Plants that load machines, stack goods and move castings need a floor-mounted six-axis industrial robot arm that handles 50 kg all round its base. System integrators will buy it, build it into cells and fit their own grippers. They want it delivered in one piece, set down by truck or crane and ready to bolt on. We plan 1,500 a year.

It works indoors in a dry hall, three shifts a day, from an existing control cabinet. The site provides a tapped steel floor plate, 40 mm thick. Grippers have a 50 mm centring bore, six M8 screws and a pin on the 80 mm circle of ISO 9409-1. Truck tines measure up to 100 × 45 mm and spread to 800 mm between centres.

The maker is a machine builder that buys castings and machines them. Its precision mill takes no casting longer than 1 m, and it can't cut spiral bevel teeth.

| Need | Target or limit |
|---|---|
| Payload | 50 kg, centred up to 150 mm beyond the tool face and 200 mm off its axis |
| Reach, base axis to wrist centre | 2,062 mm |
| Top speed | three main axes 160°/s, next two 220°/s, last 320°/s |
| Turning range | base ±180°, tool ±360° |
| Repeatability | ±0.1 mm |
| Supply | 200 V three-phase, 4 kW average |
| Mass | 620 kg at most |
| Folded, with lifting gear | 1,300 long × 950 wide × 1,400 mm high at most |
| User services at the forearm | 20 signal wires, one 8 mm air line |
| End stops, main axes | catch the loaded arm at full speed |
| Works cost, without cabinet | €18,000 |

The designer's answer:

**What 50 kg at two metres asks of the joints**

The links make the reach: the shoulder stands 250 mm ahead of the base axis, the lower arm is 870 mm long, and the forearm runs 915 mm, 225 mm above the elbow. That gives 250 + 870 + √(915² + 225²) = 2,062 mm.

The tool face is 170 mm from the wrist centre, so the load's centre can lie √(320² + 200²) = 377 mm from it. For the load alone the wrist must hold 50 × 9.81 × 0.377 = 185 N m. About the shoulder the load alone makes 50 × 9.81 × 2.19 = 1,074 N m. With the links I estimate 2,700 N m, to be confirmed by weighing.

**Carrying the weight without a balancer**

A counterweight 0.5 m behind the shoulder that took half of this moment would weigh 1,350 / (9.81 × 0.5) = 275 kg. On a 550 kg arm that breaks the mass limit, so the shoulder drive carries everything.

Its 21.5 N m motor with a 171:1 reducer gives 21.5 × 171 × 0.8 = 2,940 N m. At 129:1, the elbow's ratio, the motor would have to hold 26 N m. The high ratio also keeps the holding current down, which suits the 4 kW supply. The motor turns at 5,073 rpm for 178°/s, just inside its 5,100.

**An arm that folds beside itself**

With the lower arm upright, the forearm's axis alone would be 480 + 870 + 225 = 1,575 mm high, over the transport limit. A forked lower arm would put metal where the forearm has to fold. I use a one-sided arm, beside the forearm's plane. It leans back 57° while the forearm comes forward over the turret.

Four bolted brackets have pockets of 120 × 60 mm inside for the tines, 683 mm between centres, and eyes for slings. The far pair stands on ribs, so that its tine passes outside the cables.

**A full turn at the base**

A hollow reducer lets the cables rise through the axis. Its motor stands 112 mm to the rear and drives it through 26 and 86 teeth. The total ratio is 34 × 86/26 = 112, which gives 18.6 × 112 × 0.8 = 1,670 N m.

A fixed stop 28 mm wide and a 32 mm dog at 250 mm radius would use up 60/250 rad, or 14°, and leave only ±173°. The dog therefore pushes a lever that swings 40° each way to a buffer. The shoulder and elbow also have polyurethane buffers just past their ranges.

**Three wrist motors kept at the elbow**

Motors in the wrist would add 13 kg some 0.85 m further out, about 110 N m at the shoulder, and take power cables through two more turning joints. Three like motors sit behind the elbow gearbox instead and drive three concentric shafts in the forearm.

The inner rod is 15 mm thick and spans about 0.7 m, so it whirls near 3,600 rpm. The last axis needs 60 × 71 = 4,260 rpm at its reducer for 360°/s. A 62:34 spur pair in the wrist lets the rod run at 2,336 rpm. Mitre gears turn the corners; their teeth are straight because the maker can't cut spiral ones.

| Axis | Needed, N m | Rated drive, N m | Reducer, N m | Speed, °/s |
|---|---|---|---|---|
| 1 swing | acceleration only | 1,650 | 1,960 | 180 |
| 2 shoulder | 2,700 | 2,900 | 3,136 | 178 |
| 3 elbow | 650 for the load, plus forearm and wrist | 1,300 | 1,568 | 178 |
| 4 roll | 185 for the load, plus the hand | 216 | 245 | 250 |
| 5 bend | 185 for the load, plus the hand | 216 | 245 | 250 |
| 6 twist | 50 × 9.81 × 0.2 = 98 | 147 | 150 | 360 |

Stretched, with the load close to the tool face, the arm has an estimated inertia of 530 kg m² about axis 1. The peak of 4,000 N m brings it to full speed in about 0.4 s, before the motor's own inertia is counted.

**Iron below, mostly aluminium from the elbow on**

The base is grey iron; the turret and lower arm are ductile iron. The elbow casing, forearm and wrist body are aluminium A356, since iron at the same walls would weigh 2.7 times as much where the lever is longest. At 1,500 a year, sand castings with cores give closed, stiff shapes without the cost of die-casting tools. They mostly have 1.5° of draft and 3 mm of machining stock.

The lower arm is over 1.1 m long, too long for the precision mill. Its two reducer seats are roughed in one set-up and jig-ground.

The base stands on eight M20 bolts. The shoulder's 7,300 N m peak alone pulls the rear four with about 7,300 / (4 × 0.4075) = 4.5 kN each. A diagonal pull and the arm's inertia add to that, and M20 leaves ample room for both: at class 8.8, tightened to 70 % of its 600 × 245 = 147 kN proof load, each bolt clamps with 103 kN.

Gears are 16MnCr5, hobbed or milled, then case-hardened. Flanges, motor plates and spacers are turned; most covers and the cable brackets are laser-cut sheet. Motors with brakes and encoders, reducers with their main bearings, ball bearings, seals and buffers are bought.

**Cables that twist rather than bend**

The harness turns with axis 1 between two clamps. Their centres are 386 mm apart and 371 mm is free, so a half turn twists it 180/0.371 = 485° a metre, or about 465° if reckoned between the clamps' centres. The encoder cables bear 500. Two outside loops serve the shoulder and elbow. The harness ends at the elbow casing with 23 user wires and an 8 mm air line, and nothing runs along the forearm.

**Building and servicing it**

The first reducer, turret and stops go on the base, then the shoulder drive, lower arm and elbow. The forearm is built on a bench with its shafts, roll reducer and wrist base, and bolted on whole. The wrist body follows. Shims set the mitre gears, and the wrist's end cap is pressed in only after the two meshes behind it have been tried through its seat. The harness is laid on the standing arm and its clamps are closed round it. Grease points are reached from outside, that of axis 6 once the gripper is off, and the encoder battery comes out to the rear on its own plate.

**Check against the brief**

- Payload and load offset: not yet shown. The shoulder has only about 7 % in hand on an estimate, so the links must be weighed, and more than 2,900 N m would call for a stronger motor; its motor also needs a heat test with the arm held stretched. The wrist has 216 − 185 = 31 N m left for the hand, which must be weighed too. The tilting moments on the reducers' main bearings are still to be confirmed.
- Reach: met, 2,062 mm.
- Speeds: met at light load, 178 to 180, 250 and 360°/s. Lifting the stretched arm at 160°/s would take 2,700 × 2.79 / 0.8 = 9.4 kW from the shoulder motor, or 2,700 / (171 × 0.8) = 19.7 N m at 4,560 rpm. Its 4.5 kW is a continuous rating, and the lift lasts about a second. The torque is below the rated 21.5 N m, for which the motor draws 35 A, so it takes 35 × 19.7 / 21.5 = 32 A and 9,400 / (√3 × 32) = 170 V of the 200 V. The drop in the windings comes on top, so full speed with full load at full stretch must still be checked against the motor's torque curve, and how much load and reach allow it is to be tested. If it falls short and the buyer needs 160°/s in that pose, the shoulder needs a motor and amplifier that give this power for the length of the lift, at more mass and cost. The elbow's 2 kW motor needs the same check: the load alone takes 650 × 2.79 / 0.8 = 2.3 kW.
- Turning range: met, ±180° and ±360°. The cable twist is close to its limit and needs a life test.
- Repeatability: to be tested, and likely to hold only when a point is approached from one side. The first gear pair has 0.15 × 2 = 0.3 mm of backlash, which is 0.3/86/34 × 2,062 = 0.21 mm at the wrist when the direction of approach changes. ISO 9283 measures repeatability from one side only; if ±0.1 mm must also hold from both, the pair must be cut with less backlash or get a sprung split gear.
- Supply: 200 V met; 4 kW average to be tested on a real cycle. Whether the existing cabinet's amplifiers give 22, 35, 16 and three times 5 A has to be checked.
- Mass: met as drawn, 550 of 620 kg; the new absorbers must fit in the rest.
- Folded size: met, about 1,130 × 823 × 1,250 mm of 1,300 × 950 × 1,400 mm.
- Tool, floor and tine interfaces: met. The flange has the 50 mm boss, not the standard's 100 mm spigot. Its grease plug stands 9 mm out of the boss, so the gripper's bore must be more than 14 mm deep. The lifting brackets' welds and bolts, and the balance on slings, have yet to be calculated for 550 kg.
- User services: met, 23 wires and one air line.
- End stops: missed. At full speed axis 1 carries ½ × 530 × 3.14² = 2.6 kJ; its stop takes about 0.25 kJ, an overrun at 55°/s. With the load's centre at its furthest, 2.44 m from the axis instead of 2.23 m, the inertia is 530 + 50 × (2.44² − 2.23²) = 579 kg m² and the energy ½ × 579 × 3.14² = 2.9 kJ. The shoulder and elbow buffers also take only slower overruns. The controller must brake first. Before release all three axes need absorbers with a longer stroke that catch the loaded arm without it, on axis 1 for 2.9 kJ plus the energy of the spinning motor and gears and the work that the motor adds. Their strokes beyond the turning ranges, and the forces on lever, dog, pins and castings, are still to be worked out; on axis 1 the twisting stretch of the harness must grow with the stroke, since it bears only 500 × 0.371 − 180 = 5.5° more. The model has none of these changes yet: it still shows the short buffers, the 371 mm harness stretch and the 4.5 kW shoulder motor.
- Cost: not costed; it must be priced against the €18,000, absorbers included. Sand castings, three like wrist motors, one motor frame for axes 1 and 3, and straight mitre teeth cut in-house serve it.
- Three shifts a day: not shown; the life of reducers, gears, bearings and seals must be worked out from a duty cycle.

The base breathes past the harness and isn't sealed against weather, which limits the arm to dry halls.

design.py (build123d, millimetres) builds the pieces and their assembly, and ends with product, the parts list, where each made piece names the folder of its shop programs. Its other words: bodies: what moves as one, the first standing still; joins: how the copies of a body hold; joints: a tree, each at 0 in the pose drawn; stops: copies that meet at the end of a range; couples: gears, screws, belts and cables; followers: pushed along until they touch; order: each copy with the way it comes from, and how far; show: about six seconds of the product at work; stands: false if it is held, hung or bolted down; mounted: what a wall, door or bench holds; pushed: stays until it is moved on; in_place: wound, tied or threaded where it sits; yearly: how many are made in a year; spec: the ratings, loads, sizes and flows of such a product; drives: what moves each axis; tools: tool points with their payload; harnesses: wires and cables with their ends, holds and runs, cut to length. Part 1 of 6:

FILE: design.py
"""Six-axis handling robot, 50 kg payload, 2,062 mm reach, folded for transport with its fork brackets on."""

import math
from collections import namedtuple
from functools import cache

from build123d import *


# ---- Axes
FLOOR_PLATE = 40  # the site's tapped steel plate, which lies on the floor and takes the anchor bolts, is no part of the robot
SHOULDER_AHEAD, SHOULDER_HEIGHT = 250, 480
ARM_LENGTH, FOREARM_RISE, FOREARM_LENGTH, HAND_LENGTH = 870, 225, 915, 175
ARM_LEAN, FOREARM_DIP, WRIST_BEND = 57, 25, 115

BASE = Pos(0, 0, FLOOR_PLATE)  # heights on base and turret count from the underside of the foot
SHOULDER = BASE * Pos(-SHOULDER_AHEAD, 0, SHOULDER_HEIGHT)
ARM = SHOULDER * Rot(0, ARM_LEAN - 90, 0)  # x runs to the elbow
CASING = Pos((ARM * Pos(ARM_LENGTH, 0, 0)).position) * Rot(0, -FOREARM_DIP, 0)  # -x runs to the wrist
TUBE = CASING * Pos(0, 0, FOREARM_RISE) * Rot(0, -90, 0)  # z runs along axis 4, from above the elbow
WRIST = TUBE * Pos(0, 0, FOREARM_LENGTH)
HAND = WRIST * Rot(0, WRIST_BEND, 0)  # z runs along axis 6
FAR, NEAR, BACK = Rot(-90, 0, 0), Rot(90, 0, 0), Rot(180, 0, 0)  # turn a piece's z to +y, -y and -z
CENTRE = [(0, 0)]

# ---- Shop standards
DRAFT, STOCK, EDGE = 1.5, 3, 0.5  # degrees on castings, machining allowance, lead-in chamfer
RAW_GAP = 6  # between a raw cast face and what turns past it
SLIP, CLOSE_SLIP = 0.04, 0.02  # a spigot's play in a seat that is cut to H7, and less at the motor plates, so that an input gear is centred within 0.05
WIDE_SLIP = 0.18  # the same in the base's milled seat, which centres no gear; those of the turret and the lower arm are ground
SEAL_PRESS, RING_PRESS, JOURNAL = 0.25, 0.01, 0.01  # interference of a rubber-covered seal, of a bearing's outer ring, of its inner ring
RING_PLAY = 0.02  # in the seat of an outer ring that slides
CAP_PRESS = 0.06  # of the wrist base's end cap, s6 in H7
RUBBER_GRIP = 0.8  # by which a rubber cap, sleeve or bush is tight
DRILL_POINT = 140
PITCH = {3: 0.5, 4: 0.7, 5: 0.8, 6: 1, 8: 1.25, 10: 1.5, 12: 1.75, 16: 2, 20: 2.5}
CLEAR = {3: 3.4, 4: 4.5, 5: 5.5, 6: 6.6, 8: 9, 10: 11, 12: 13.5, 16: 17.5, 20: 22}
HEADS = {3: (5.5, 2.5), 4: (7, 3), 5: (8.5, 4), 6: (10, 5), 8: (13, 6), 10: (16, 8), 12: (18, 10), 16: (24, 14), 20: (30, 17)}
PORT, PORT_PITCH = 10, 1
GREASE_WAY = 4  # from a port on the axis into a wrist reducer
BACKLASH = 0.15
SHIM = 0.5  # behind each mitre gear; the fitter sets the mesh with it, in steps of 0.1. Where a ring holds the gear, a second shim under the ring makes the two up to 1
# Cap screws are grade 12.9, and those that carry a link go 2 d or more into aluminium. Those on reducers, motors and gears get thread locker; their conical washers are left out
# Liquid gasket on the mating faces of every grease room, and on the panel and cover plates, is not drawn


def polar(r, angle, at=(0, 0)):
    return at[0] + r * math.cos(math.radians(angle)), at[1] + r * math.sin(math.radians(angle))


def ring(d, count, start=0, at=(0, 0)):
    """The points of a bolt circle."""
    return [polar(d / 2, start + 360 * k / count, at) for k in range(count)]


def thirds(d, angles, start=0):
    """Three like groups of points on a bolt circle."""
    return [polar(d / 2, start + 120 * k + a) for k in range(3) for a in angles]


def corners(u, v, at=(0, 0)):
    return [(at[0] + i * u, at[1] + j * v) for i, j in ((1, 1), (-1, 1), (-1, -1), (1, -1))]


def about(at, points):
    return [(at[0] + u, at[1] + v) for u, v in points]


def seen(frame, side, x=0, y=0):
    """A point of a frame, by the two coordinates that show from a side."""
    return tuple(v for axis, v in zip("XYZ", (frame * Pos(x, y)).position) if axis != side[1])


def both_sides(half):
    """A symmetric outline from its right half."""
    return [*half, *((-u, v) for u, v in reversed(half))]


# A machined feature is cut from a side ("+Z", "-Y" ...), starting at a level on that axis, at points in the other two
# coordinates. over: metal that stands above the level; core: what is open already; island: what is left standing; turn: a pocket's slant.
Cut = namedtuple("Cut", "kind name side level points size depth over core island pitch drilled radius turn", defaults=(0,) * 7)


def drilled(name, side, level, points, d, depth, over=0):
    return Cut("drill", name, side, level, points, d, depth, over)


def tapped(name, side, level, points, d, depth, over=0, pitch=0, hole=0):
    pitch = pitch or PITCH[d]
    return Cut("tap", name, side, level, points, d, depth, over, pitch=pitch, drilled=hole or depth + math.ceil(2 * pitch))


def reamed(name, side, level, points, d, depth):
    return Cut("ream", name, side, level, points, d, depth, drilled=depth + 1.5)


def bored(name, side, level, points, d, depth, over=0, core=0, island=0, fit=False):
    return Cut("seat" if fit else "bore", name, side, level, points, d, depth, over, core, island)


def milled(name, side, level, points, size, depth=0, over=0, radius=10, turn=0):
    return Cut("pocket", name, side, level, points, size, depth, over, radius=radius, turn=turn)


def faced(name, side, level, points, size, over=STOCK):
    return Cut("face", name, side, level, points, size, 0, over)


def grease_port(side, level, points, hole, over=0):
    return tapped("grease port", side, level, points, PORT, 10, over, PORT_PITCH, hole)


def faced_port(side, level, points, hole):
    return [bored("port face", side, level, points, 18, 0, 4), grease_port(side, level, points, hole)]


# A turned piece along z: outside and inside are steps (diameter, where it ends), grooves are (diameter, from, to).
Turned = namedtuple("Turned", "start outside inside grooves edge bore_grooves", defaults=((), (), EDGE, ()))
Teeth = namedtuple("Teeth", "module count start end")
Key = namedtuple("Key", "width height length sunk")
Mitre = namedtuple("Mitre", "module count face bore hub back recess key step", defaults=(None,))  # measured from the apex; step: (diameter, length) of the hub's end
Bearing = namedtuple("Bearing", "name bore outside width grams")
Circlip = namedtuple("Circlip", "shaft groove thick rim")
Motor = namedtuple("Motor", "flange plate circle screw pilot length brake encoder shaft reach key tap plug box side rotor lugs")
Reducer = namedtuple("Reducer", "flange body carrier bore back thick front rear out holes screw sunk")

# ---- Servo motors: flange face on z = 0
SHOULDER_MOTOR = Motor(146, 13, 170, 12, 114, 138, 30, 66, 32, 55, Key(10, 8, 40, 5), 8, 40, -124, "lead", 86, (158, 202))
MAIN_MOTOR = Motor(130, 14, 145, 8, 110, 162, 46, 58, 24, 50, Key(8, 7, 36, 4), 6, 23, -70, "+Y", 65, ())
ELBOW_MOTOR = MAIN_MOTOR._replace(box=-139, side="+X", encoder=66, lugs=(248, 338))
WRIST_MOTOR = Motor(96, 12, 108, 8, 70, 96, 30, 50, 16, 32, Key(5, 5, 20, 3), 5, 17, 0, None, 48, ())
MOTOR_PILOT, MOTOR_COLLAR, ENCODER_LENGTH, SOCKET_HEIGHT, TERMINAL_BOX, SOCKET_RIM, ENCODER_PLUG = 4, 6, 30, 14, 42, 4, 12
GLAND_D, GLAND_DROP, GLAND_REACH, GLAND_TURN = 25, 34, 24, 200  # the elbow under the shoulder motor, from which its lead runs to a plug behind the turret's shell
SHOULDER_PLATE = Turned(0, [(200, 10), (100 - CLOSE_SLIP, 25)], [(SHOULDER_MOTOR.pilot + CLOSE_SLIP, 5), (56, 12), (72, 25)])
ELBOW_PLATE = Turned(0, [(170, 20), (84 - SLIP, 30)], [(MAIN_MOTOR.pilot + CLOSE_SLIP, 5), (48, 17), (60, 30)])

# ---- Cycloidal reducers: the case's seat on z = 0
SWING_REDUCER = Reducer(352, 290, 256, 90, -25, 42, 80, -25, 105, ring(332, 16), 12, 16)
SHOULDER_REDUCER = Reducer(284, 228, 204, 52, -7, 28, 92, -5, 104, ring(260, 16, 11.25), 12, 0)
ELBOW_REDUCER = Reducer(239, 190, 164, 44, -6, 24, 63, -4, 75, ring(214, 12, 15), 12, 12)
ROLL_REDUCER = Reducer(130, 102, 90, 60, -46, 10, 14, -42, 18, ring(117, 16, 11.25), 6, 0)
BEND_REDUCER = Reducer(126, 100, 88, 36, -21, 10, 16, -26, 20, ring(113, 16, 11.25), 6, 0)
TWIST_REDUCER = Reducer(98, 76, 68, 18, -3, 22.5, 26, -2, 29, ring(87, 10), 5, 0)
SWING_RATIO, SHOULDER_RATIO, ELBOW_RATIO, ROLL_RATIO, BEND_RATIO, TWIST_RATIO = 34, 171, 129, 35, 45, 71
SWING_BOLTS = thirds(208, (-36, -12, 12, 36), 60)
SWING_OUTLET = Rot(0, 0, 101.25) * Pos(SWING_REDUCER.flange / 2, 0, 20) * Rot(0, 90, 0)  # grease leaves beside the lower disc
SHOULDER_BOLTS, SHOULDER_INNER_BOLTS = thirds(176, (-35, -21, -7, 7, 21, 35)), thirds(124, (-13, 13))
ELBOW_BOLTS, ELBOW_INNER_BOLTS = ring(142, 16, 11.25), thirds(100, (-12, 12), 60)
ROLL_BOLTS, BEND_BOLTS, TWIST_BOLTS, TWIST_DOWELS = ring(75, 12), ring(75, 12, 15), ring(35, 6, 30), ring(54, 2)

# ---- Bearings, seals, keys and clips
# A bearing that is pressed on both rings has the larger clearance, C3 or C4
B6910, B6806, B6801 = Bearing("6910 C3", 50, 72, 12, 130), Bearing("6806-2RS C4", 30, 42, 7, 25), Bearing("6801-2RS C4", 12, 21, 5, 6)
B6001, B6912 = Bearing("6001 C3", 12, 28, 8, 22), Bearing("6912", 60, 85, 13, 190)
B6008, B6900 = Bearing("6008 C3", 40, 68, 15, 190), Bearing("6900 C3", 10, 22, 6, 9)
SHOULDER_SEAL, ELBOW_SEAL, FLANGE_SEAL, TRUNNION_SEAL = (50, 72, 12), (42, 60, 12), (80, 100, 10), (60, 72, 7)
ROLL_SEAL, BEND_SEAL, ROD_SEAL = (55, 68, 8), (32, 42, 4), (15, 21, 3)
ROD_SHIM, BEND_SHIM, TRUNNION_SHIM = (12.1, 16, SHIM), (28.1, 35, SHIM), (60.1, 66, SHIM)
CLIP_28, CLIP_50, CLIP_21 = Circlip(28, 26.6, 1.5, 3.2), Circlip(50, 47, 2, 5.1), Circlip(21, 22, 1, -1.7)  # the last for a bore
ROD_KEY = Key(4, 4, 18, 2.5)  # DIN 6885 for 12 mm shafts
BEND_KEY, CRANK_KEY, ROLL_KEY = Key(5, 5, 14, 3), Key(5, 5, 12, 3), Key(8, 5, 22, 3)  # sized to the torque and to the wall of the tubes
SHOULDER_O_RING, ELBOW_O_RING, TUBE_O_RING = (234, 3), (185, 3), (65, 3)  # each squeezed by a fifth

# ---- Base
FOOT, FOOT_THICK, FOOT_RELIEF, FOOT_PAD, ANCHOR_SEAT = 455, 30, 5, 140, 27
ANCHORS = [(x, side * y) for x, y in ((-192.5, 160), (-160, 192.5), (160, 192.5), (200, 192.5)) for side in (-1, 1)]
ANCHOR_WASHER = (21, 37, 3)
ANCHOR_BOLT = (20, ANCHOR_WASHER[2] + ANCHOR_SEAT + FLOOR_PLATE)
ANCHOR_NICHE, ANCHOR_NICHE_AT = (86, 46), (180, 192.5)  # cast in the blend, for the rear bolts
FLOOR_DOWELS = [(-122, -184), (-122, 184)]
MARKING_HOLES = [(x, side * y) for x, y in ((-212, 180), (-208, 202), (-184, 210), (-90, 208)) for side in (-1, 1)]
BARREL_FOOT, BARREL_TOP, BASE_HEIGHT = 400, 366, 125
BOX_FRONT, BOX_REAR, BOX_WIDTH, BOX_TOP_WIDTH, BOX_HEIGHT, BASE_WALL = 222, 343, 412, 366, 172, 13
# The barrel's wall sweeps into the box's side. Rows: height; the angle at which it leaves the barrel; x and y of its waist and of its shoulder; x at which it is the box's side
SWEEP_ROWS = [(FOOT_RELIEF, 72, 118, 192, 186, 200, 246), (FOOT_THICK, 66, 128, 181, 192, 194, 250), (60, 57, 146, 159, 205, 180, 255),
              (95, 48, 161, 136, 216, 167, 260), (128, 43, 170, 123, 222, 160, 263), (BOX_HEIGHT, 42, 173, 117, 226, 155, 266)]
DUCT, COVE = (296, 220), 16  # the way inside the sweep, at its floor and its roof, is; the radius at which the box rises behind the reducer
WINDOW, WINDOW_HEIGHT = (300, 108), 86
PANEL, PANEL_THICK = (344, 148), 4
PANEL_SCREWS = corners(161, 63, (0, WINDOW_HEIGHT)) + corners(54, 63, (0, WINDOW_HEIGHT))
# The dog strikes the lever above the box's top; the lever's blade reaches down into a pit, where it meets a buffer with all its flank
LEVER_PIVOT, LEVER_LEVEL, LEVER_LENGTH, LEVER_WIDTH, LEVER_THICK, LEVER_SWING = (304, 0), 180, 102, 28, 20, 40
LEVER_EYE, PIVOT_D, PIVOT_SHOULDER, PIVOT_THREAD, PIVOT_HEAD = 36, 20, 40, (16, 22), (30, 14)  # ISO 7379
PIVOT_SEAT = LEVER_LEVEL + LEVER_THICK + 0.2 - PIVOT_SHOULDER  # half the shoulder stands in the base, and takes the lever's tilt
LEVER_BUFFER, BLADE_END, PIT_FLOOR = (70, 28, 26), 146, 141
LEVER_BUFFER_SCREWS, BUFFER_BACK = [(x, LEVER_BUFFER[2] / 2) for x in (-18, 18)], 3  # the heads bear on the steel back
LEVER_STOPS = [Pos(*LEVER_PIVOT, BLADE_END) * Rot(0, 0, 90 - side * (90 + LEVER_SWING))
               * Pos(side * (LEVER_BUFFER[0] / 2 - LEVER_LENGTH), LEVER_WIDTH / 2 + LEVER_BUFFER[1]) for side in (1, -1)]  # y runs into the pit's wall
LEVER_STOP_THREADS = tapped("buffer screws", "-Y", 0, LEVER_BUFFER_SCREWS, 5, 11)
NAMEPLATE, RATING_PLATE = (282, -131), (56, 42, 0.5)
BASE_CLIP, BASE_FLOOR = (129, 21), FOOT_RELIEF + BASE_WALL
HARNESS_PLATE_THICK, HARNESS_PLATE_SCREWS = 5, [(252, -6), (252, 22)]
EARTH_BAR, EARTH_LEVEL, EARTH_FACE = (200, 20), 114, 246  # a rib inside the box, milled bare, with a screw for each earth wire
EARTH_STUDS = [(22 * k, EARTH_LEVEL) for k in range(-4, 5)]
BOTTOM_COVER_D, BOTTOM_COVER_THICK, BOTTOM_SCREWS = 266, 1.5, ring(252, 4)
BASE_FIXTURE = drilled("fixture holes", "-Z", FOOT_RELIEF, ring(256, 8, 22.5), CLEAR[6], BASE_WALL + 1)
BASE_CUTS = [
    faced("feet", "-Z", 0, corners((FOOT - FOOT_PAD) / 2, (FOOT - FOOT_PAD) / 2), (FOOT_PAD, FOOT_PAD)),
    drilled("room for the clamp's screw", "-Z", FOOT_RELIEF, [BASE_CLIP], CLEAR[8], BASE_WALL + 1),
    tapped("harness plate screws", "-Z", FOOT_RELIEF, HARNESS_PLATE_SCREWS, 6, BASE_WALL + 3),
    tapped("cover screws", "-Z", FOOT_RELIEF, BOTTOM_SCREWS, 5, 8),
    drilled("anchor holes", "-Z", 0, ANCHORS, CLEAR[20], FOOT_THICK + 1),
    drilled("marking holes", "-Z", 0, MARKING_HOLES, 8, FOOT_THICK + 1),
    reamed("floor dowels", "-Z", 0, FLOOR_DOWELS, 12, FOOT_THICK + 1),
    bored("reducer face", "+Z", BASE_HEIGHT, CENTRE, BARREL_TOP + 4, 0, STOCK, core=280),
    bored("reducer pilot", "+Z", BASE_HEIGHT, CENTRE, SWING_REDUCER.body, 32, core=280, fit=True),
    bored("anchor seats", "+Z", ANCHOR_SEAT, ANCHORS, 40, 0, 4),
    milled("lever seat", "+Z", LEVER_LEVEL, [LEVER_PIVOT], (56, 50), over=STOCK),
    tapped("reducer screws", "+Z", BASE_HEIGHT, SWING_REDUCER.holes, 12, 22),
    bored("pivot seat", "+Z", PIVOT_SEAT, [LEVER_PIVOT], PIVOT_D, 0, LEVER_LEVEL - PIVOT_SEAT, fit=True),
    tapped("lever pivot", "+Z", PIVOT_SEAT, [LEVER_PIVOT], PIVOT_THREAD[0], PIVOT_THREAD[1] + 4, hole=34),
    *(milled("buffer seat", "+Z", BLADE_END - 2, [seen(at, "+Z", y=-8)], (LEVER_BUFFER[0] + 12, 16), over=LEVER_BUFFER[2] + 2, radius=5, turn=turn)
      for at, turn in zip(LEVER_STOPS, (-LEVER_SWING, LEVER_SWING))),
    tapped("equipment hole", "+Z", BOX_HEIGHT, [(322, 152)], 8, 8),
    faced("panel face", "+X", BOX_REAR, [(0, BOX_HEIGHT / 2)], (BOX_WIDTH + 4, BOX_HEIGHT + 4), 7),
    tapped("panel screws", "+X", BOX_REAR, PANEL_SCREWS, 6, 11),
    milled("earth bar", "+X", EARTH_FACE, [(0, EARTH_LEVEL)], (EARTH_BAR[0] + 6, EARTH_BAR[1] + 2), over=STOCK),
]
BASE_THREADS = [tapped("earth screws", "+X", EARTH_FACE, EARTH_STUDS, 6, 12), tapped("site earth", "-Y", -FOOT / 2, [(0, 17)], 8, 12),
                tapped("equipment hole", "-Y", -FOOT / 2, [(100, 17)], 5, 10)]

# ---- Turret. Rows: height, front, depth of the front lobe, place and depth of the crest, rear
TURRET_ROWS = [
    (215, -335, 118, 0, 191, 192), (245, -368, 126, 0, 191, 192), (290, -387, 130, 0, 189, 190), (335, -381, 130, -2, 183, 182),
    (375, -372, 127, -8, 176, 170), (420, -383, 121, -20, 164, 148), (480, -394, 110, -52, 143, 100), (525, -385, 100, -96, 120, 36),
    (565, -364, 88, -152, 97, -50), (595, -334, 76, -200, 79, -125), (613, -300, 54, -228, 56, -176), (622, -262, 14, -245, 15, -228),
]
SHOULDER_AT = (-SHOULDER_AHEAD, SHOULDER_HEIGHT)
SKIRT, TABLE_D, TABLE_TOP, COLLAR_D = 226, 378, 280, 340
CARRIER_TOP, CARRIER_FLANGE = BASE_HEIGHT + SWING_REDUCER.out, 304
POCKET_D, POCKET_FLOOR, SHOULDER_FACE = 234, -27, 8
SWING_PINION_TEETH, CENTRE_TEETH = Teeth(2, 26, 68, 92), Teeth(2, 86, 0, 20)
SWING_MOTOR_AT, SWING_MOTOR_LEVEL = (SWING_PINION_TEETH.count + CENTRE_TEETH.count, 0), 330
GEAR_ROOM, GEAR_ROOM_TOP, CABLE_BORE = 182, 260, 70
PINION_ROOM = [(62, SKIRT - 20), (62, TABLE_TOP + 1), (102, TABLE_TOP + 10), (102, SWING_MOTOR_LEVEL + 10)]
PINION_BEARING_LEVEL = GEAR_ROOM_TOP + 3  # a 6008 carries the pinion just above its teeth
TURRET_WALL, CHIN = 19, 243
DOG_AT, DOG_D, DOG_SHANK, DOG_END, DOG_BOSS, DOG_SEAT = (-SHOULDER_AHEAD, 0), 32, 40, BOX_HEIGHT + RAW_GAP, 222, 264
STOP_DOG = Turned(0, [(DOG_D, 25), (DOG_SHANK - SLIP, DOG_SEAT - DOG_END)], [(CLEAR[8], DOG_SEAT - DOG_END)])
STOP_DOG_CUTS = [bored("counterbore", "-Z", 0, CENTRE, 14, 11)]
ARM_BUFFER_D, ARM_BUFFER, BUFFER_STUD = 75, 25, 20  # the lower arm's edges meet them just past its limits
BUFFER_RISE = 25  # a steel foot lifts the rear buffer, so that its stroke ends above the harness
BUFFER_FOOT, REAR_STUD = Turned(0, [(ARM_BUFFER_D, BUFFER_RISE)], [(CLEAR[12], BUFFER_RISE)]), BUFFER_RISE + BUFFER_STUD
REAR_STOP, FRONT_STOP = (-22, 130), Pos(-316, 126, 256) * Rot(0, -34, 0) * Rot(-DRAFT, 0, 0)
FRONT_STOP_THREAD = tapped("buffer stud", "+Z", 0, CENTRE, 12, BUFFER_STUD + 2)
BAY, BAY_FLOOR = [(-104, 1), (-20, -56), (50, -76), (236, -76), (238, 1)], TABLE_TOP + 1  # the recess in which the motor of axis 1 stands
FORKS_AT, FORK_FACE, FORK_LEVEL, FORK_SPAN = (-150, 178), -193, 248, 72
FAR_FORKS_AT, FAR_FORK_FACE = (-150, 150), 310  # on ribs, so that the far tine passes outside the harness
FORK_BOLTS, FAR_FORK_BOLTS = ([(x + side * FORK_SPAN / 2, FORK_LEVEL) for x in row for side in (-1, 1)] for row in (FORKS_AT, FAR_FORKS_AT))
SIDE_PADS, SIDE_PAD_FACE, SIDE_PAD_HOLES = [(-35, 347), (35, 347)], FORK_FACE, corners(35, 21, (0, 347))
CABLE_HOLE, CABLE_HOLE_D = (-134, 328), 62
MARK_FACE, MARK_HOLES = -24, [(-262, 631), (-232, 631)]
TRAY_LEVEL, TRAY_SCREWS = TABLE_TOP - 7, [(24, 170), (115, 110)]
TRAY_CLIPS = [(72, 150, 165), (-40, 251, 90), (227, 146, 180)]  # each clamp's screw, and the way from it to the bundle
COUPLER_CLIP, COUPLER_SEAT, COUPLER_SCREW = (40, 25, 32), TABLE_TOP - 5, (-90, 70)  # holds the plug of axis 2 on the table: bore, height, reach
COUPLER_LENGTH, COUPLER_MOUTH = 78, 24
TURRET_FIXINGS = [(-275 + 48 * k, 24 + 30 * k) for k in range(3)] + [(215, -30 - 50 * k) for k in range(3)]
TURRET_FIXTURE = drilled("fixture holes", "-Z", DOG_BOSS, TURRET_FIXINGS, CLEAR[6], 60)
SWING_INLET, OUTLET_RISE = ("+Z", TABLE_TOP - 4, [(-68, 36)]), 88  # grease into axis 1, and out of axis 2
SHOULDER_OUTLET = about(SHOULDER_AT, [(0, OUTLET_RISE)])
ELBOW_PLATE_CIRCLE = 154
SHOULDER_PLATE_SCREWS, ELBOW_PLATE_SCREWS = ring(180, 2), ring(ELBOW_PLATE_CIRCLE, 2)


def motor_holes(motor, at=(0, 0)):
    return ring(motor.circle, 4, 45, at)


TURRET_CUTS = [
    bored("collar", "-Z", SKIRT - 3, CENTRE, COLLAR_D + 2, 0, 5.5, core=CARRIER_FLANGE - 6),
    bored("carrier seat", "-Z", CARRIER_TOP, CENTRE, CARRIER_FLANGE - 8, 0, STOCK, core=GEAR_ROOM - 8),
    bored("carrier pilot", "-Z", SKIRT - 3, CENTRE, CARRIER_FLANGE, CARRIER_TOP - SKIRT + 3, core=CARRIER_FLANGE - 6, fit=True),
    bored("gear room", "-Z", CARRIER_TOP, CENTRE, GEAR_ROOM, GEAR_ROOM_TOP - CARRIER_TOP - 3, core=GEAR_ROOM - 8),
    bored("tube seat", "-Z", GEAR_ROOM_TOP, CENTRE, CABLE_BORE, 23, core=CABLE_BORE - 6, fit=True),
    tapped("carrier screws", "-Z", CARRIER_TOP, SWING_BOLTS, 12, 23),
    bored("dog seat", "-Z", DOG_SEAT, [DOG_AT], DOG_SHANK, 0, DOG_SEAT - DOG_BOSS, fit=True),
    tapped("dog screw", "-Z", DOG_SEAT, [DOG_AT], 8, 20),
    milled("motor face", "+Z", SWING_MOTOR_LEVEL, [SWING_MOTOR_AT], (170, 142), over=6, radius=25),
    bored("motor pilot", "+Z", SWING_MOTOR_LEVEL, [SWING_MOTOR_AT], MAIN_MOTOR.pilot + SLIP, 6, core=PINION_ROOM[-1][0], fit=True),
    bored("pinion bearing seat", "+Z", TABLE_TOP, [SWING_MOTOR_AT], B6008.outside + RING_PLAY, TABLE_TOP - PINION_BEARING_LEVEL + 1, 4, core=PINION_ROOM[0][0], fit=True),
    milled("tray seat", "+Z", TRAY_LEVEL, [(60, 145)], (260, 110), over=5, radius=25),
    milled("clamp seat", "+Z", COUPLER_SEAT, about(COUPLER_SCREW, [(-22, 14)]), (72, 60), over=5, radius=5),
    tapped("motor screws", "+Z", SWING_MOTOR_LEVEL, motor_holes(MAIN_MOTOR, SWING_MOTOR_AT), 8, 19),
    tapped("tray screws", "+Z", TRAY_LEVEL, TRAY_SCREWS, 8, 16),
    tapped("clamp screw", "+Z", TRAY_LEVEL, [TRAY_CLIPS[0][:2]], 6, 12),
    tapped("clamp screw", "+Z", COUPLER_SEAT, [COUPLER_SCREW], 6, 12),
    tapped("buffer stud", "+Z", TRAY_LEVEL, [REAR_STOP], 12, BUFFER_STUD),
    *faced_port(*SWING_INLET, 19),
    bored("plate seat", "-Y", POCKET_FLOOR, [SHOULDER_AT], 204, 0, STOCK, core=90),
    milled("fork pads", "-Y", FORK_FACE, [(x, FORK_LEVEL) for x in FORKS_AT], (116, 60), over=STOCK),
    tapped("motor screws", "-Y", POCKET_FLOOR, motor_holes(SHOULDER_MOTOR, SHOULDER_AT), 12, 20, hole=22),
    tapped("plate screws", "-Y", POCKET_FLOOR, about(SHOULDER_AT, SHOULDER_PLATE_SCREWS), 6, 17),
    grease_port("-Y", POCKET_FLOOR, SHOULDER_OUTLET, STOCK - POCKET_FLOOR),
    tapped("fork bolts", "-Y", FORK_FACE, FORK_BOLTS, 12, 26),
    bored("reducer face", "+Y", SHOULDER_FACE, [SHOULDER_AT], SHOULDER_REDUCER.flange + 4, 0, STOCK, core=90),
    bored("reducer pilot", "+Y", SHOULDER_FACE, [SHOULDER_AT], SHOULDER_REDUCER.body, 8, core=90, fit=True),
    bored("plate pilot", "+Y", 0, [SHOULDER_AT], 100, 5 - POCKET_FLOOR, core=90, fit=True),
    tapped("reducer screws", "+Y", SHOULDER_FACE, about(SHOULDER_AT, SHOULDER_REDUCER.holes), 12, 20),
]
TURRET_THREADS = [tapped("equipment holes", "-Y", SIDE_PAD_FACE, SIDE_PAD_HOLES, 12, 18, hole=48), tapped("zero mark holes", "-Y", MARK_FACE, MARK_HOLES, 8, 15, hole=33)]
FAR_FORK_THREADS = tapped("fork bolts", "+Y", FAR_FORK_FACE, FAR_FORK_BOLTS, 12, 26)

# ---- Lower arm. Rows: along the arm, near face, far face
ARM_ROWS = [(-170, 54, 179), (0, 54, 180), (120, 54, 190), (200, 60, 205), (300, 88, 222), (420, 124, 230), (540, 135, 232),
            (650, 135, 231), (700, 127, 224), (745, 118, 214), (800, 115, 198), (880, 115, 187), (1020, 115, 185)]
ARM_REAR = [(150, -148), (300, -149), (450, -146), (600, -143), (750, -139)]
ARM_FRONT = [(745, 99), (665, 76), (550, 65), (420, 65), (300, 69), (210, 78), (135, 97)]
ARM_CORE = [(138, -136, 83, 64, 180), (200, -137, 68, 71, 192), (300, -137, 57, 101, 208), (420, -135, 53, 137, 218),
            (540, -132, 53, 147, 220), (650, -130, 61, 147, 219), (700, -129, 72, 139, 211), (745, -127, 86, 130, 198)]  # along, rear, front, near, far
SHOULDER_HUB, ELBOW_HUB, ARM_PARTING, ARM_EDGE = 139, 133, 157, 20
ARM_LUGS = [((60, 130), (44, 54), 12), ((120, 93), (66, 46), 6)]
SHOULDER_SEAT, SHOULDER_HEADS = SHOULDER_FACE + SHOULDER_REDUCER.out, 140
ELBOW_FACE = 62
ELBOW_SEAT, ELBOW_HEADS, ELBOW_AT = ELBOW_FACE + ELBOW_REDUCER.out, 157, (ARM_LENGTH, 0)
ARM_COVER_AT, ARM_COVER_D, ARM_COVER_LEVEL = (566, -30), 100, 146
ARM_COVER_SCREWS = ring(84, 4, 45)
ARM_PADS, ARM_RIB_AT = [(377, -33 * k) for k in range(3)], Pos(645, 0, 72) * Rot(0, -7, 0)
GUIDE_LEVEL, GUIDE_AT, GUIDE_PADS, TOP_CLIP, ARM_EARTH = 234, (440, -35), (330, 550), (735, -10), (660, -85)
GUIDE_SCREWS = corners(110, 35, GUIDE_AT)
STOP_RADIUS, STOPPER_ANGLES = 140, (167, 227)  # for the folded and the open elbow
STOPPERS = [polar(STOP_RADIUS, a, ELBOW_AT) for a in STOPPER_ANGLES]
STOPPER_SEAT, STOPPER_ROOT, STOPPER_D, STOPPER_LENGTH = 113, 141, 28, 51
STOPPER_PIN = Turned(0, [(STOPPER_D - SLIP, STOPPER_LENGTH)], [(CLEAR[6], STOPPER_LENGTH)])
STOPPER_PIN_CUTS = [bored("counterbore", "+Z", STOPPER_LENGTH, CENTRE, 11, 6)]
ARM_FIXTURE = [drilled("fixture and drain holes", "+Y", SHOULDER_HEADS + STOCK, ring(216, 4, 45), CLEAR[6], 38),
               drilled("fixture and drain holes", "+Y", ELBOW_HEADS + STOCK, ring(180, 4, 45, ELBOW_AT), CLEAR[6], 30)]
ARM_CUTS = [
    bored("shoulder seat", "-Y", SHOULDER_SEAT, CENTRE, SHOULDER_REDUCER.carrier, 0, 6, fit=True),
    bored("input gear room", "-Y", SHOULDER_SEAT, CENTRE, 50, 18),
    bored("elbow seat", "-Y", ELBOW_SEAT, [ELBOW_AT], ELBOW_REDUCER.carrier, 0, 6, fit=True),
    bored("input gear room", "-Y", ELBOW_SEAT, [ELBOW_AT], 40, 10),
    bored("cover seat", "-Y", ARM_COVER_LEVEL, [ARM_COVER_AT], ARM_COVER_D + 2, 0, STOCK, core=60),
    bored("stopper seats", "-Y", STOPPER_SEAT, STOPPERS, 92, 0, STOCK),
    bored("stopper sockets", "-Y", STOPPER_SEAT, STOPPERS, STOPPER_D, STOPPER_ROOT - STOPPER_SEAT, fit=True),
    drilled("shoulder screws", "-Y", SHOULDER_SEAT, SHOULDER_BOLTS, CLEAR[12], 32),
    drilled("inner shoulder screws", "-Y", SHOULDER_SEAT, SHOULDER_INNER_BOLTS, CLEAR[16], 32),
    drilled("elbow screws", "-Y", ELBOW_SEAT, about(ELBOW_AT, ELBOW_BOLTS + ELBOW_INNER_BOLTS), CLEAR[10], 24),
    tapped("cover screws", "-Y", ARM_COVER_LEVEL, about(ARM_COVER_AT, ARM_COVER_SCREWS), 4, 10),
    tapped("stopper screws", "-Y", STOPPER_ROOT, STOPPERS, 6, 13),
    bored("shoulder screw seat", "+Y", SHOULDER_HEADS, CENTRE, 200, 0, STOCK),
    bored("elbow screw seat", "+Y", ELBOW_HEADS, [ELBOW_AT], 164, 0, STOCK),
    milled("guide pads", "+Y", GUIDE_LEVEL, [(x, GUIDE_AT[1]) for x in GUIDE_PADS], (36, 108), over=STOCK),
    bored("clamp and earth pads", "+Y", GUIDE_LEVEL, [TOP_CLIP, ARM_EARTH], 36, 0, STOCK),
    tapped("guide screws", "+Y", GUIDE_LEVEL, GUIDE_SCREWS, 6, 11),
    tapped("clamp screw", "+Y", GUIDE_LEVEL, [TOP_CLIP], 6, 14),
    tapped("earth screw", "+Y", GUIDE_LEVEL, [ARM_EARTH], 6, 12),
    tapped("grease port", "+Y", SHOULDER_HEADS, CENTRE, PORT, 13, pitch=PORT_PITCH),
    tapped("grease port", "+Y", ELBOW_HEADS, [ELBOW_AT], PORT, 13, pitch=PORT_PITCH),
]

# ---- Elbow casing. Levels across it: y, radius of the bowl, how far the front stands back, height of the shoulder
CASING_LEVELS = [(0, 126, 0, 288), (-45, 124.2, 4, 285), (-80, 122.5, 10, 280), (-102, 120.6, 21, 270), (-112, 119, 33, 257)]
CASING_FAR_LEVEL, SADDLE_DRAFT = (ELBOW_FACE + STOCK, 123, 6, 284), 2
CASING_SHOULDER = [(-186, 0), (-216, 12)]  # it rounds off into the chest: place, and how far below its top
CASING_FRONT = [(-234, 210), (-232, 140), (-224, 80), (-195, 15), (-138, -52)]
CASING_SADDLE = [(-46, 143), (-68, 140), (-98, 152), (-116, 178), (-121, 215)]
CASING_SIDE, BOWL_D, BOWL_FLOOR = CASING_LEVELS[-1][0], 222, 10
MOTOR_FACE, CASING_NOSE, NOSE_D, FOREARM_PILOT = 128, 243, 182, 100  # ahead of the elbow
GEAR_CASE = [(13, MOTOR_FACE + 7), (18, MOTOR_FACE + 12), (100, MOTOR_FACE + 12), (100, 151), (140, 152), (140, 218), (FOREARM_PILOT - 2 * STOCK, 224),
             (FOREARM_PILOT - 2 * STOCK, CASING_NOSE + 70)]
PINION_PIN_AT, PINION_PIN_SEAT, PINION_PIN_ROOT = 203, 223, 12  # the bearing in the roll pinion's tip slides onto the pin's thin end
PINION_PIN = Turned(0, [(B6900.bore - RING_PLAY, 11), (PINION_PIN_ROOT + 0.03, CASING_NOSE - PINION_PIN_AT)], edge=1.5)  # the forearm's flange backs it
GEAR_CENTRES = 63
ROLL_ANGLE, BEND_ANGLE, TWIST_ANGLE = 142, 270, 38  # where the motors stand round axis 4, from the top toward the far side
TUBE_AT = (0, FOREARM_RISE)
ROLL_AT, BEND_AT, TWIST_AT = (polar(GEAR_CENTRES, 90 - a, TUBE_AT) for a in (ROLL_ANGLE, BEND_ANGLE, TWIST_ANGLE))
PINION_HUMP = [(80, 140), (76, 172), (70, 181), (58, 188), (36, 193)]  # over the pinion of axis 6: diameter, and how far ahead of the elbow
WRIST_MOTOR_SCREWS = [p for at in (ROLL_AT, BEND_AT, TWIST_AT) for p in motor_holes(WRIST_MOTOR, at)]
FOREARM_BOLTS, FOREARM_DOWEL = ring(160, 16, 11.25), 80
TOP_PADS, TOP_PAD_FACE = [(-196, 224), (-161, 224)], -119
USER_PLATE = [(-202, 176), (-108, 176), (-108, 112), (-88, 90), (-116, 32), (-158, 14), (-196, 62), (-202, 105)]
USER_PLATE_THICK, USER_SCREWS = 6, [(-189, 96), (-124, 36), (-121, 145)]
AIR_PORT, SPARE_PORT, USER_SOCKETS = (-161, 129), (-134, 130), [(-165, 99), (-149, 62)]
NECK_HOLE, NECK_HOLE_D, NECK_SCREWS = (-190, 102), 38, [(-212, 146), (-196, 146)]
NECK_ROOM = [(-208, 80), (-212, 144), (-160, 144), (-146, 108), (-106, 104), (-118, 56), (-132, -22), (-178, 20)]
NECK_MOUTH = [(-178, 143), (-146, 143), (-124, 108), (-130, 50), (-174, 40), (-181, 84)]
POUCH_SCREWS = [polar(105, 60), polar(105, 88)]
BOWL_SCREW = polar(102, 37)  # for a user's cable clamp
ELBOW_RECESS = ELBOW_FACE - 13
ELBOW_CLOCK = 20  # the motor's turn in the bowl
ELBOW_MOTOR_SCREWS = ring(ELBOW_MOTOR.circle, 4, 45 - ELBOW_CLOCK)
# Behind the neck a lug backs two buffers, which meet the arm's stopper pins just past the limits
ELBOW_LUG, ELBOW_LUG_ANGLE, ELBOW_LUG_TOP, PIN_SPREAD = [(127, 16), (168, 38)], 145, 105, 25.8
ELBOW_BUFFER, ELBOW_BUFFER_TAB, ELBOW_BUFFER_SCREWS = (38, 30, 38), (32, 14), [(-8, 7.5), (8, 7.5)]
PIN_ANGLES = (ELBOW_LUG_ANGLE + PIN_SPREAD, ELBOW_LUG_ANGLE - PIN_SPREAD)
ELBOW_STOPS = [FAR * Rot(0, 0, -angle) * Pos(STOP_RADIUS, 0, ELBOW_LUG_TOP) * Rot(0, 0, flip) * Pos(0, STOPPER_D / 2 + ELBOW_BUFFER[1])
               for angle, flip in zip(PIN_ANGLES, (0, 180))]  # y runs into the lug
CASING_MARK, CASING_MARK_FACE, SIDE_HOLES = (-210, 322), -22, [(-121, 18), (-124, -21)]
ELBOW_OUTLET, GEAR_CASE_INLET = ("+X", 122, [(ELBOW_RECESS, 0)]), ("+Y", 89, [(-205, FOREARM_RISE)])
GEAR_CASE_OUTLET = ("+Y", 98, [(-165, 175)])
CASING_FIXTURE = drilled("fixture and drain holes", "+Y", ELBOW_FACE + STOCK, [(-160, 112), (-152, 92), (-168, 54), (-170, 72)], CLEAR[6], 19)
CASING_CUTS = [
    bored("reducer face", "+Y", ELBOW_FACE, CENTRE, 250, 0, STOCK, core=184),
    bored("reducer pilot", "+Y", ELBOW_FACE, CENTRE, ELBOW_REDUCER.body, 7, core=184, fit=True),
    bored("plate pilot", "+Y", ELBOW_RECESS, CENTRE, 84, 43, core=74, fit=True),
    tapped("reducer screws", "+Y", ELBOW_FACE, ELBOW_REDUCER.holes, 12, 31),
    milled("bracket seat", "+Y", ELBOW_FACE, [(-209, 128)], (46, 58), over=STOCK, radius=5),
    milled("stop lug", "+Y", ELBOW_LUG_TOP, [polar(STOP_RADIUS + 7, ELBOW_LUG_ANGLE)], (48, 82), over=STOCK, radius=5, turn=-ELBOW_LUG_ANGLE),
    *(milled("buffer seat", "+Y", ELBOW_LUG_TOP - ELBOW_BUFFER[2], [seen(at, "+Y", y=-12)], (ELBOW_BUFFER[0] + 14, 24), over=ELBOW_BUFFER[2], radius=5, turn=-angle)
      for at, angle in zip(ELBOW_STOPS, PIN_ANGLES)),
    tapped("buffer screws", "+Y", ELBOW_LUG_TOP, [seen(at, "+Y", *p) for at in ELBOW_STOPS for p in ELBOW_BUFFER_SCREWS], 5, 11),
    bored("cable hole", "+Y", ELBOW_FACE, [NECK_HOLE], NECK_HOLE_D, 16, STOCK),
    tapped("bracket screws", "+Y", ELBOW_FACE, NECK_SCREWS, 6, 11),
    *faced_port(*GEAR_CASE_INLET, 21),
    *faced_port(*GEAR_CASE_OUTLET, 52),
    milled("bracket seat", "-Y", BOWL_FLOOR, [(40, 102)], (104, 60), over=STOCK),
    tapped("bracket screws", "-Y", BOWL_FLOOR, POUCH_SCREWS, 6, 11),
    bored("screw face", "-Y", BOWL_FLOOR, [BOWL_SCREW], 14, 0, STOCK),
    tapped("bowl screw", "-Y", BOWL_FLOOR, [BOWL_SCREW], 6, 10),
    bored("plate seat", "-Y", BOWL_FLOOR, CENTRE, 174, 0, STOCK, core=84),
    milled("equipment pads", "-Y", TOP_PAD_FACE, TOP_PADS, (34, 84), over=2 * STOCK),
    tapped("motor screws", "-Y", BOWL_FLOOR, ELBOW_MOTOR_SCREWS, 8, 24),
    tapped("plate screws", "-Y", BOWL_FLOOR, ring(ELBOW_PLATE_CIRCLE, 2, -ELBOW_CLOCK), 6, 12),
    tapped("equipment holes", "-Y", TOP_PAD_FACE, [(x, z + dz) for x, z in TOP_PADS for dz in (-25, 0, 25)], 8, 12),
    tapped("user plate and side holes", "-Y", CASING_SIDE, USER_SCREWS + SIDE_HOLES, 4, 8),
    drilled("screw relief", "-Y", CASING_SIDE, [SPARE_PORT], CLEAR[8], 3),
    faced("forearm face", "-X", -CASING_NOSE, [TUBE_AT], (NOSE_D + 4, NOSE_D + 4), 6),
    bored("forearm pilot", "-X", -CASING_NOSE, [TUBE_AT], FOREARM_PILOT, 21, core=FOREARM_PILOT - 8, fit=True),
    tapped("forearm screws", "-X", -CASING_NOSE, about(TUBE_AT, FOREARM_BOLTS), 8, 19),
    reamed("forearm dowel", "-X", -CASING_NOSE, [(0, FOREARM_RISE + FOREARM_DOWEL)], 6, 11),
    milled("motor face", "+X", -MOTOR_FACE, [BEND_AT], (104, 100), over=16),
    milled("motor face", "+X", -MOTOR_FACE, [(51, FOREARM_RISE + 7)], (138, 216), over=9, radius=25),
    bored("motor pilots", "+X", -MOTOR_FACE, [ROLL_AT, BEND_AT, TWIST_AT], WRIST_MOTOR.pilot + SLIP, 5, fit=True),
    bored("roll pinion room", "+X", -MOTOR_FACE - 5, [ROLL_AT], 42, 82),
    bored("pin seat", "+X", -PINION_PIN_SEAT, [ROLL_AT], 20, 0, 8),
    bored("bend pinion room", "+X", -MOTOR_FACE - 5, [BEND_AT], 48, 64),
    bored("twist pinion room", "+X", -MOTOR_FACE - 5, [TWIST_AT], 56, 42),
    tapped("motor screws", "+X", -MOTOR_FACE, WRIST_MOTOR_SCREWS, 8, 17),
    *faced_port(*ELBOW_OUTLET, 32),
]
CASING_JIG_HOLES = [
    tapped("zero mark hole", "-Y", CASING_MARK_FACE, [CASING_MARK], 8, 16),
    reamed("pinion pin", "+X", -PINION_PIN_SEAT, [ROLL_AT], PINION_PIN_ROOT, CASING_NOSE - PINION_PIN_SEAT + 0.5),  # through a bush in the motor's pilot, so in line with it
]

# ---- Forearm, from the casing's nose: (diameter, place)
FOREARM_FLANGE, DRUM_END, FOREARM_SPIGOT = 13, 515, 11
FOREARM_SKIN = [(60, -FOREARM_SPIGOT - 5), (FOREARM_PILOT + 5, -FOREARM_SPIGOT - 1.6), (FOREARM_PILOT + 6, -6), (178, -1.6), (178, FOREARM_FLANGE + 1.6),
                (132, FOREARM_FLANGE + 4.5), (113, 24), (111, 146), (100, 160), (99, 416), (108, 423), (128, 425), (132, 430), (133, DRUM_END + 1.6), (90, DRUM_END + 5)]
ROLL_ROOM, ROLL_SEALS_AT = 441, (11, 432)  # where the grease room of axis 4 begins, and the backs of the seals that keep the tube dry
FOREARM_CORE = [(62, -70), (62, 20), (90, 40), (90, 140), (80, 160), (80, 410), (62, 425), (62, ROLL_ROOM), (94, ROLL_ROOM + 2), (94, DRUM_END + 70)]
RETAINERS, RETAINER_WASHER = ring(83, 3), (5.3, 15, 1)  # keep the 6910 in its seat when the aluminium is hot
FOREARM_CUTS = [
    bored("spigot end", "-Z", -FOREARM_SPIGOT, CENTRE, 120, 0, 5, core=60),
    bored("flange face and spigot", "-Z", 0, CENTRE, 184, 0, FOREARM_SPIGOT, island=FOREARM_PILOT - SLIP, fit=True),
    bored("bearing seat", "-Z", -FOREARM_SPIGOT, CENTRE, B6910.outside - RING_PRESS, B6910.width, core=60, fit=True),
    bored("rear seal seat", "-Z", B6910.width - FOREARM_SPIGOT, CENTRE, ROLL_SEAL[1], ROLL_SEALS_AT[0] + FOREARM_SPIGOT - B6910.width, core=60, fit=True),
    tapped("retaining screws", "-Z", -FOREARM_SPIGOT, RETAINERS, 5, 12),
    drilled("flange holes", "-Z", 0, FOREARM_BOLTS, CLEAR[8], 17),
    reamed("dowel hole", "-Z", 0, [(FOREARM_DOWEL, 0)], 6, 17),
    Cut("back", "screw face", "-Z", FOREARM_FLANGE, CENTRE, 190, 6, island=144),
    faced("reducer face", "+Z", DRUM_END, CENTRE, (136, 136), 5),
    bored("reducer pilot", "+Z", DRUM_END, CENTRE, ROLL_REDUCER.body, 48, core=92, fit=True),
    bored("front seal seat", "+Z", ROLL_ROOM, CENTRE, ROLL_SEAL[1], ROLL_ROOM - ROLL_SEALS_AT[1], 2, core=60, fit=True),
    tapped("reducer screws", "+Z", DRUM_END, ROLL_REDUCER.holes, 6, 27),
    grease_port("-Y", -66, [(0, 452)], 22, 1),
]

# ---- Wrist drive, along axis 4 from the elbow
ROLL_TEETH, BEND_TEETH, TWIST_TEETH = Teeth(1.5, 63, 0, 15), Teeth(1.5, 58, 0, 14), Teeth(1.5, 53, 0, 16)
ROLL_PINION_TEETH, BEND_PINION_TEETH, TWIST_PINION_TEETH = Teeth(1.5, 21, 62, 78), Teeth(1.5, 26, 35, 51), Teeth(1.5, 31, 12, 28)
ROLL_WHEEL_AT, BEND_WHEEL_AT, TWIST_WHEEL_AT = 197, 170, 145
ROLL_SHAFT_AT, BEND_SHAFT_AT, TWIST_SHAFT_AT = 192, 165.5, 145.5
BIG_MITRE, SMALL_MITRE = Mitre(2, 26, 9, 28, 40, 39.5, 27, CRANK_KEY), Mitre(2, 16, 6.5, 12, 24, 33, 13, ROD_KEY)
SLEEVE_MITRE, SHAFT_MITRE = BIG_MITRE._replace(hub=42, back=58, recess=40, key=BEND_KEY, step=(37, 2)), SMALL_MITRE._replace(hub=16, back=23)
ROD_INSET = 2.5  # of the front 6801 in the bend shaft, behind its ring
ROD_SPACER = Turned(0, [(ROD_SEAL[0], ROD_INSET)], [(12.1, ROD_INSET)], edge=0.1)
BEND_SEAT, ROD_SEAT, CROSS_SEAT = SLEEVE_MITRE.back + SHIM, SMALL_MITRE.back + SHIM + ROD_INSET, SHAFT_MITRE.back + SHIM  # from the apex to the bearing behind each gear
BEND_RETAINER, BEND_RETAINER_THICK, BEND_RETAINER_SCREWS = (55.6, 39), 1.5, ring(49, 4, 45)
MITRE_WEB = 1.5  # joins the teeth at their heels
CLAMP_GAP = 0.5  # a 12 mm shaft ends short of its collar, so that the end screw clamps the gear
ROD_TIP = SMALL_MITRE.recess + CLAMP_GAP
NOSE_BEARING = 18.5  # past the wrist centre, in the end cap: the rod's mitre gear lies between two 6801
NOSE_COLLAR, NOSE_SPAN = NOSE_BEARING + B6801.width + ROD_INSET, SMALL_MITRE.recess + NOSE_BEARING

NOSE_SPACER = Turned(0, [(ROD_SEAL[0], NOSE_SPAN)], [(12.1, NOSE_SPAN)], edge=0.1)
ROD_LENGTH = FOREARM_LENGTH + NOSE_COLLAR - CLAMP_GAP - TWIST_SHAFT_AT
# Each long shaft is held both ways by one bearing, whose outer ring lies between a shoulder and washers (6910), a plate (front 6806) or a ring (front 6801);
# the rear 6806 and the other two 6801 float in their seats
ROLL_SHAFT = Turned(0, [(50 + JOURNAL, 52), (ROLL_SEAL[0], 496), (50, 526)], [(B6806.outside + RING_PLAY, B6806.width + 1 + BEND_SEAL[2]), (40, 522), (BEND_SEAL[1], 526)], [(47, 2.85, 5)])
BEND_SHAFT = Turned(0, [(28, 26.5), (30 + JOURNAL, 33.5), (BEND_SEAL[0], 684), (30 + JOURNAL, 691), (28, 716)],
                    [(B6801.outside + RING_PLAY, B6801.width + 1 + ROD_SEAL[2]), (18, 708.5), (B6801.outside - RING_PRESS, 716)],
                    [(CLIP_28.groove, 2.9, 4.5), (CLIP_28.groove, 709.9, 711.5)], bore_grooves=[(CLIP_21.groove, 713.4, 714.5)])
TWIST_SHAFT = Turned(0, [(12 + JOURNAL, 25), (ROD_SEAL[0], 728.5), (12 + JOURNAL, ROD_LENGTH)], edge=0.3)  # runs at 0.7 of its whirling speed
ROLL_KEYS, BEND_KEYS, TWIST_KEYS, CROSS_KEY_AT = (25, 510), (17, 699.5), (10, 746), 71.5

# ---- Wrist
ROLL_SEAT = CASING_NOSE + DRUM_END
ROLL_FLANGE_THICK = 16
ROLL_FLANGE = Turned(-4, [(50 - SLIP, 0), (120, ROLL_FLANGE_THICK), (50 - SLIP, ROLL_FLANGE_THICK + 4)], [(38, ROLL_FLANGE_THICK + 4)])
NECK_ROOT = ROLL_SEAT + ROLL_REDUCER.out + ROLL_FLANGE_THICK - FOREARM_LENGTH  # the wrist base's seat, from the wrist centre
NECK_FLANGE, NECK_FLANGE_THICK, NECK_D, NECK_BOLTS = 108, 11, 68, ring(92, 12, 15)
HEAD_D, HEAD_NEAR, HEAD_FAR, HEAD_BORE = 92, -40, 44, 56
CAP_D, CAP_THICK, CAP_SEAT, CAP_BOSS = 60, 6, 30, 27
END_CAP = Turned(NOSE_BEARING - EDGE, [(CAP_BOSS, CAP_SEAT), (CAP_D + CAP_PRESS, CAP_SEAT + CAP_THICK)])
NOSE_SEAT = bored("bearing seat", "-Z", END_CAP.start, CENTRE, B6801.outside + RING_PLAY, 16, fit=True)
CHEEK_GAP, CHEEK_NEAR, CHEEK_FAR, GEAR_FLOOR, BODY_TOP, BODY_SIDE = 2.5, -84, 70, -63, 106, 112
COVER_OUTLINE = both_sides([(42, -60), (66, -24), (66, 42), (42, BODY_TOP + 1)])
COVER_SCREWS, COVER_THICK, COVER_HOLLOW = both_sides([(40, -45), (56, 38), (32, 95)]), 18, 8
WRIST_WHEEL_TEETH, WRIST_PINION_TEETH = Teeth(1.5, 62, 8, 20), Teeth(1.5, 34, 8, 20)
CROSS_RISE = WRIST_WHEEL_TEETH.module * (WRIST_WHEEL_TEETH.count + WRIST_PINION_TEETH.count) / 2
HOUSING_D, HOUSING_FLOOR, HOUSING_HEIGHT, HOUSING_SCREWS = 110, 8, 47, corners(50, 38) + corners(38, 50)
TRUNNION_SCREWS, CARTRIDGE_SCREWS, CROSS_BORE, CROSS_SPAN, SPACER_LENGTH = ring(48, 6), ring(46, 4, 45), 37, 42.5, 22
SPACER = Turned(0, [(16, SPACER_LENGTH)], [(12.2, SPACER_LENGTH)], edge=0.2)
CROSS_BEARINGS = (0, B6001.width + SPACER_LENGTH)
SPUR_AT = CROSS_SEAT + CROSS_BEARINGS[1] + B6001.width + SHIM
CROSS_END = SPUR_AT + WRIST_WHEEL_TEETH.end - 0.5
CROSS_SEATS = [(B6001.outside + RING_PLAY, B6001.width), (24, CROSS_BEARINGS[1] - SLIP), (B6001.outside + RING_PLAY, CROSS_SPAN)]
TRUNNION = Turned(0, [(CROSS_BORE - SLIP, -HEAD_NEAR - CROSS_SEAT), (B6912.bore + JOURNAL, SHIM - GEAR_FLOOR - CROSS_SEAT), (66, CROSS_SPAN)], CROSS_SEATS)
CARTRIDGE = Turned(0, [(CROSS_BORE - SLIP, -GEAR_FLOOR - CROSS_SEAT), (54, CROSS_SPAN)], CROSS_SEATS)
BEARING_PLATE, BEARING_PLATE_SCREWS = (105, 79), ring(95, 4, 45)  # holds the 6912 against its shoulder
ROLL_OUTLET = ("+Y", 32, [(0, -85)])
FLANGE_SEAT = BODY_TOP + HOUSING_FLOOR + TWIST_REDUCER.out
FLANGE_THICK, FLANGE_BOSS = HAND_LENGTH - FLANGE_SEAT, 5
FLANGE_FACE, FLANGE_HEADS = FLANGE_THICK - FLANGE_BOSS, 18  # where the tool bears, and the carrier's screws
FLANGE_PILOT = 13  # the carrier's spigot, through which axis 6 is greased from the plug in the boss
# The tool is centred on the 50 h6 boss, and held by six M8 screws and a pin on the 80 mm circle of ISO 9409-1
TOOL_FLANGE = Turned(0, [(FLANGE_SEAL[0], 11), (118, FLANGE_FACE), (49.99, FLANGE_THICK)], [(20, FLANGE_PILOT + 1), (PORT - PORT_PITCH, FLANGE_THICK)])
WRIST_BASE_CUTS = [
    faced("seat", "-Z", NECK_ROOT, CENTRE, (NECK_FLANGE + 16, NECK_FLANGE + 16), 6),
    bored("pilot", "-Z", NECK_ROOT, CENTRE, 50, 5, core=34, fit=True),
    drilled("flange holes", "-Z", NECK_ROOT, NECK_BOLTS, CLEAR[6], 15),
    Cut("back", "screw face", "-Z", NECK_ROOT + NECK_FLANGE_THICK, CENTRE, 120, 6, island=80),
    bored("gear bore", "+Z", HEAD_D / 2, CENTRE, HEAD_BORE, HEAD_D / 2 + BEND_SEAT, 1, core=46, fit=True),
    bored("cap seat", "+Z", HEAD_D / 2, CENTRE, CAP_D, HEAD_D / 2 - CAP_SEAT, 1, core=HEAD_BORE, fit=True),
    bored("bearing seat", "+Z", -BEND_SEAT, CENTRE, B6806.outside - RING_PRESS, B6806.width, core=34, fit=True),
    faced("trunnion face", "-Y", HEAD_NEAR, CENTRE, (HEAD_D, HEAD_D)),
    bored("trunnion bore", "-Y", HEAD_NEAR, CENTRE, CROSS_BORE, 22, fit=True),
    tapped("trunnion screws", "-Y", HEAD_NEAR, TRUNNION_SCREWS, 4, 9.5),
    faced("reducer face", "+Y", HEAD_FAR, CENTRE, (HEAD_D, HEAD_D)),
    bored("reducer pilot", "+Y", HEAD_FAR, CENTRE, HEAD_BORE + 2, 28, fit=True),
    tapped("reducer screws", "+Y", HEAD_FAR, BEND_BOLTS, 6, 11),
    *faced_port(*ROLL_OUTLET, 16),
]
BEND_RETAINER_THREADS = tapped("retainer screws", "+Z", -BEND_SEAT, BEND_RETAINER_SCREWS, 3, 7.5)
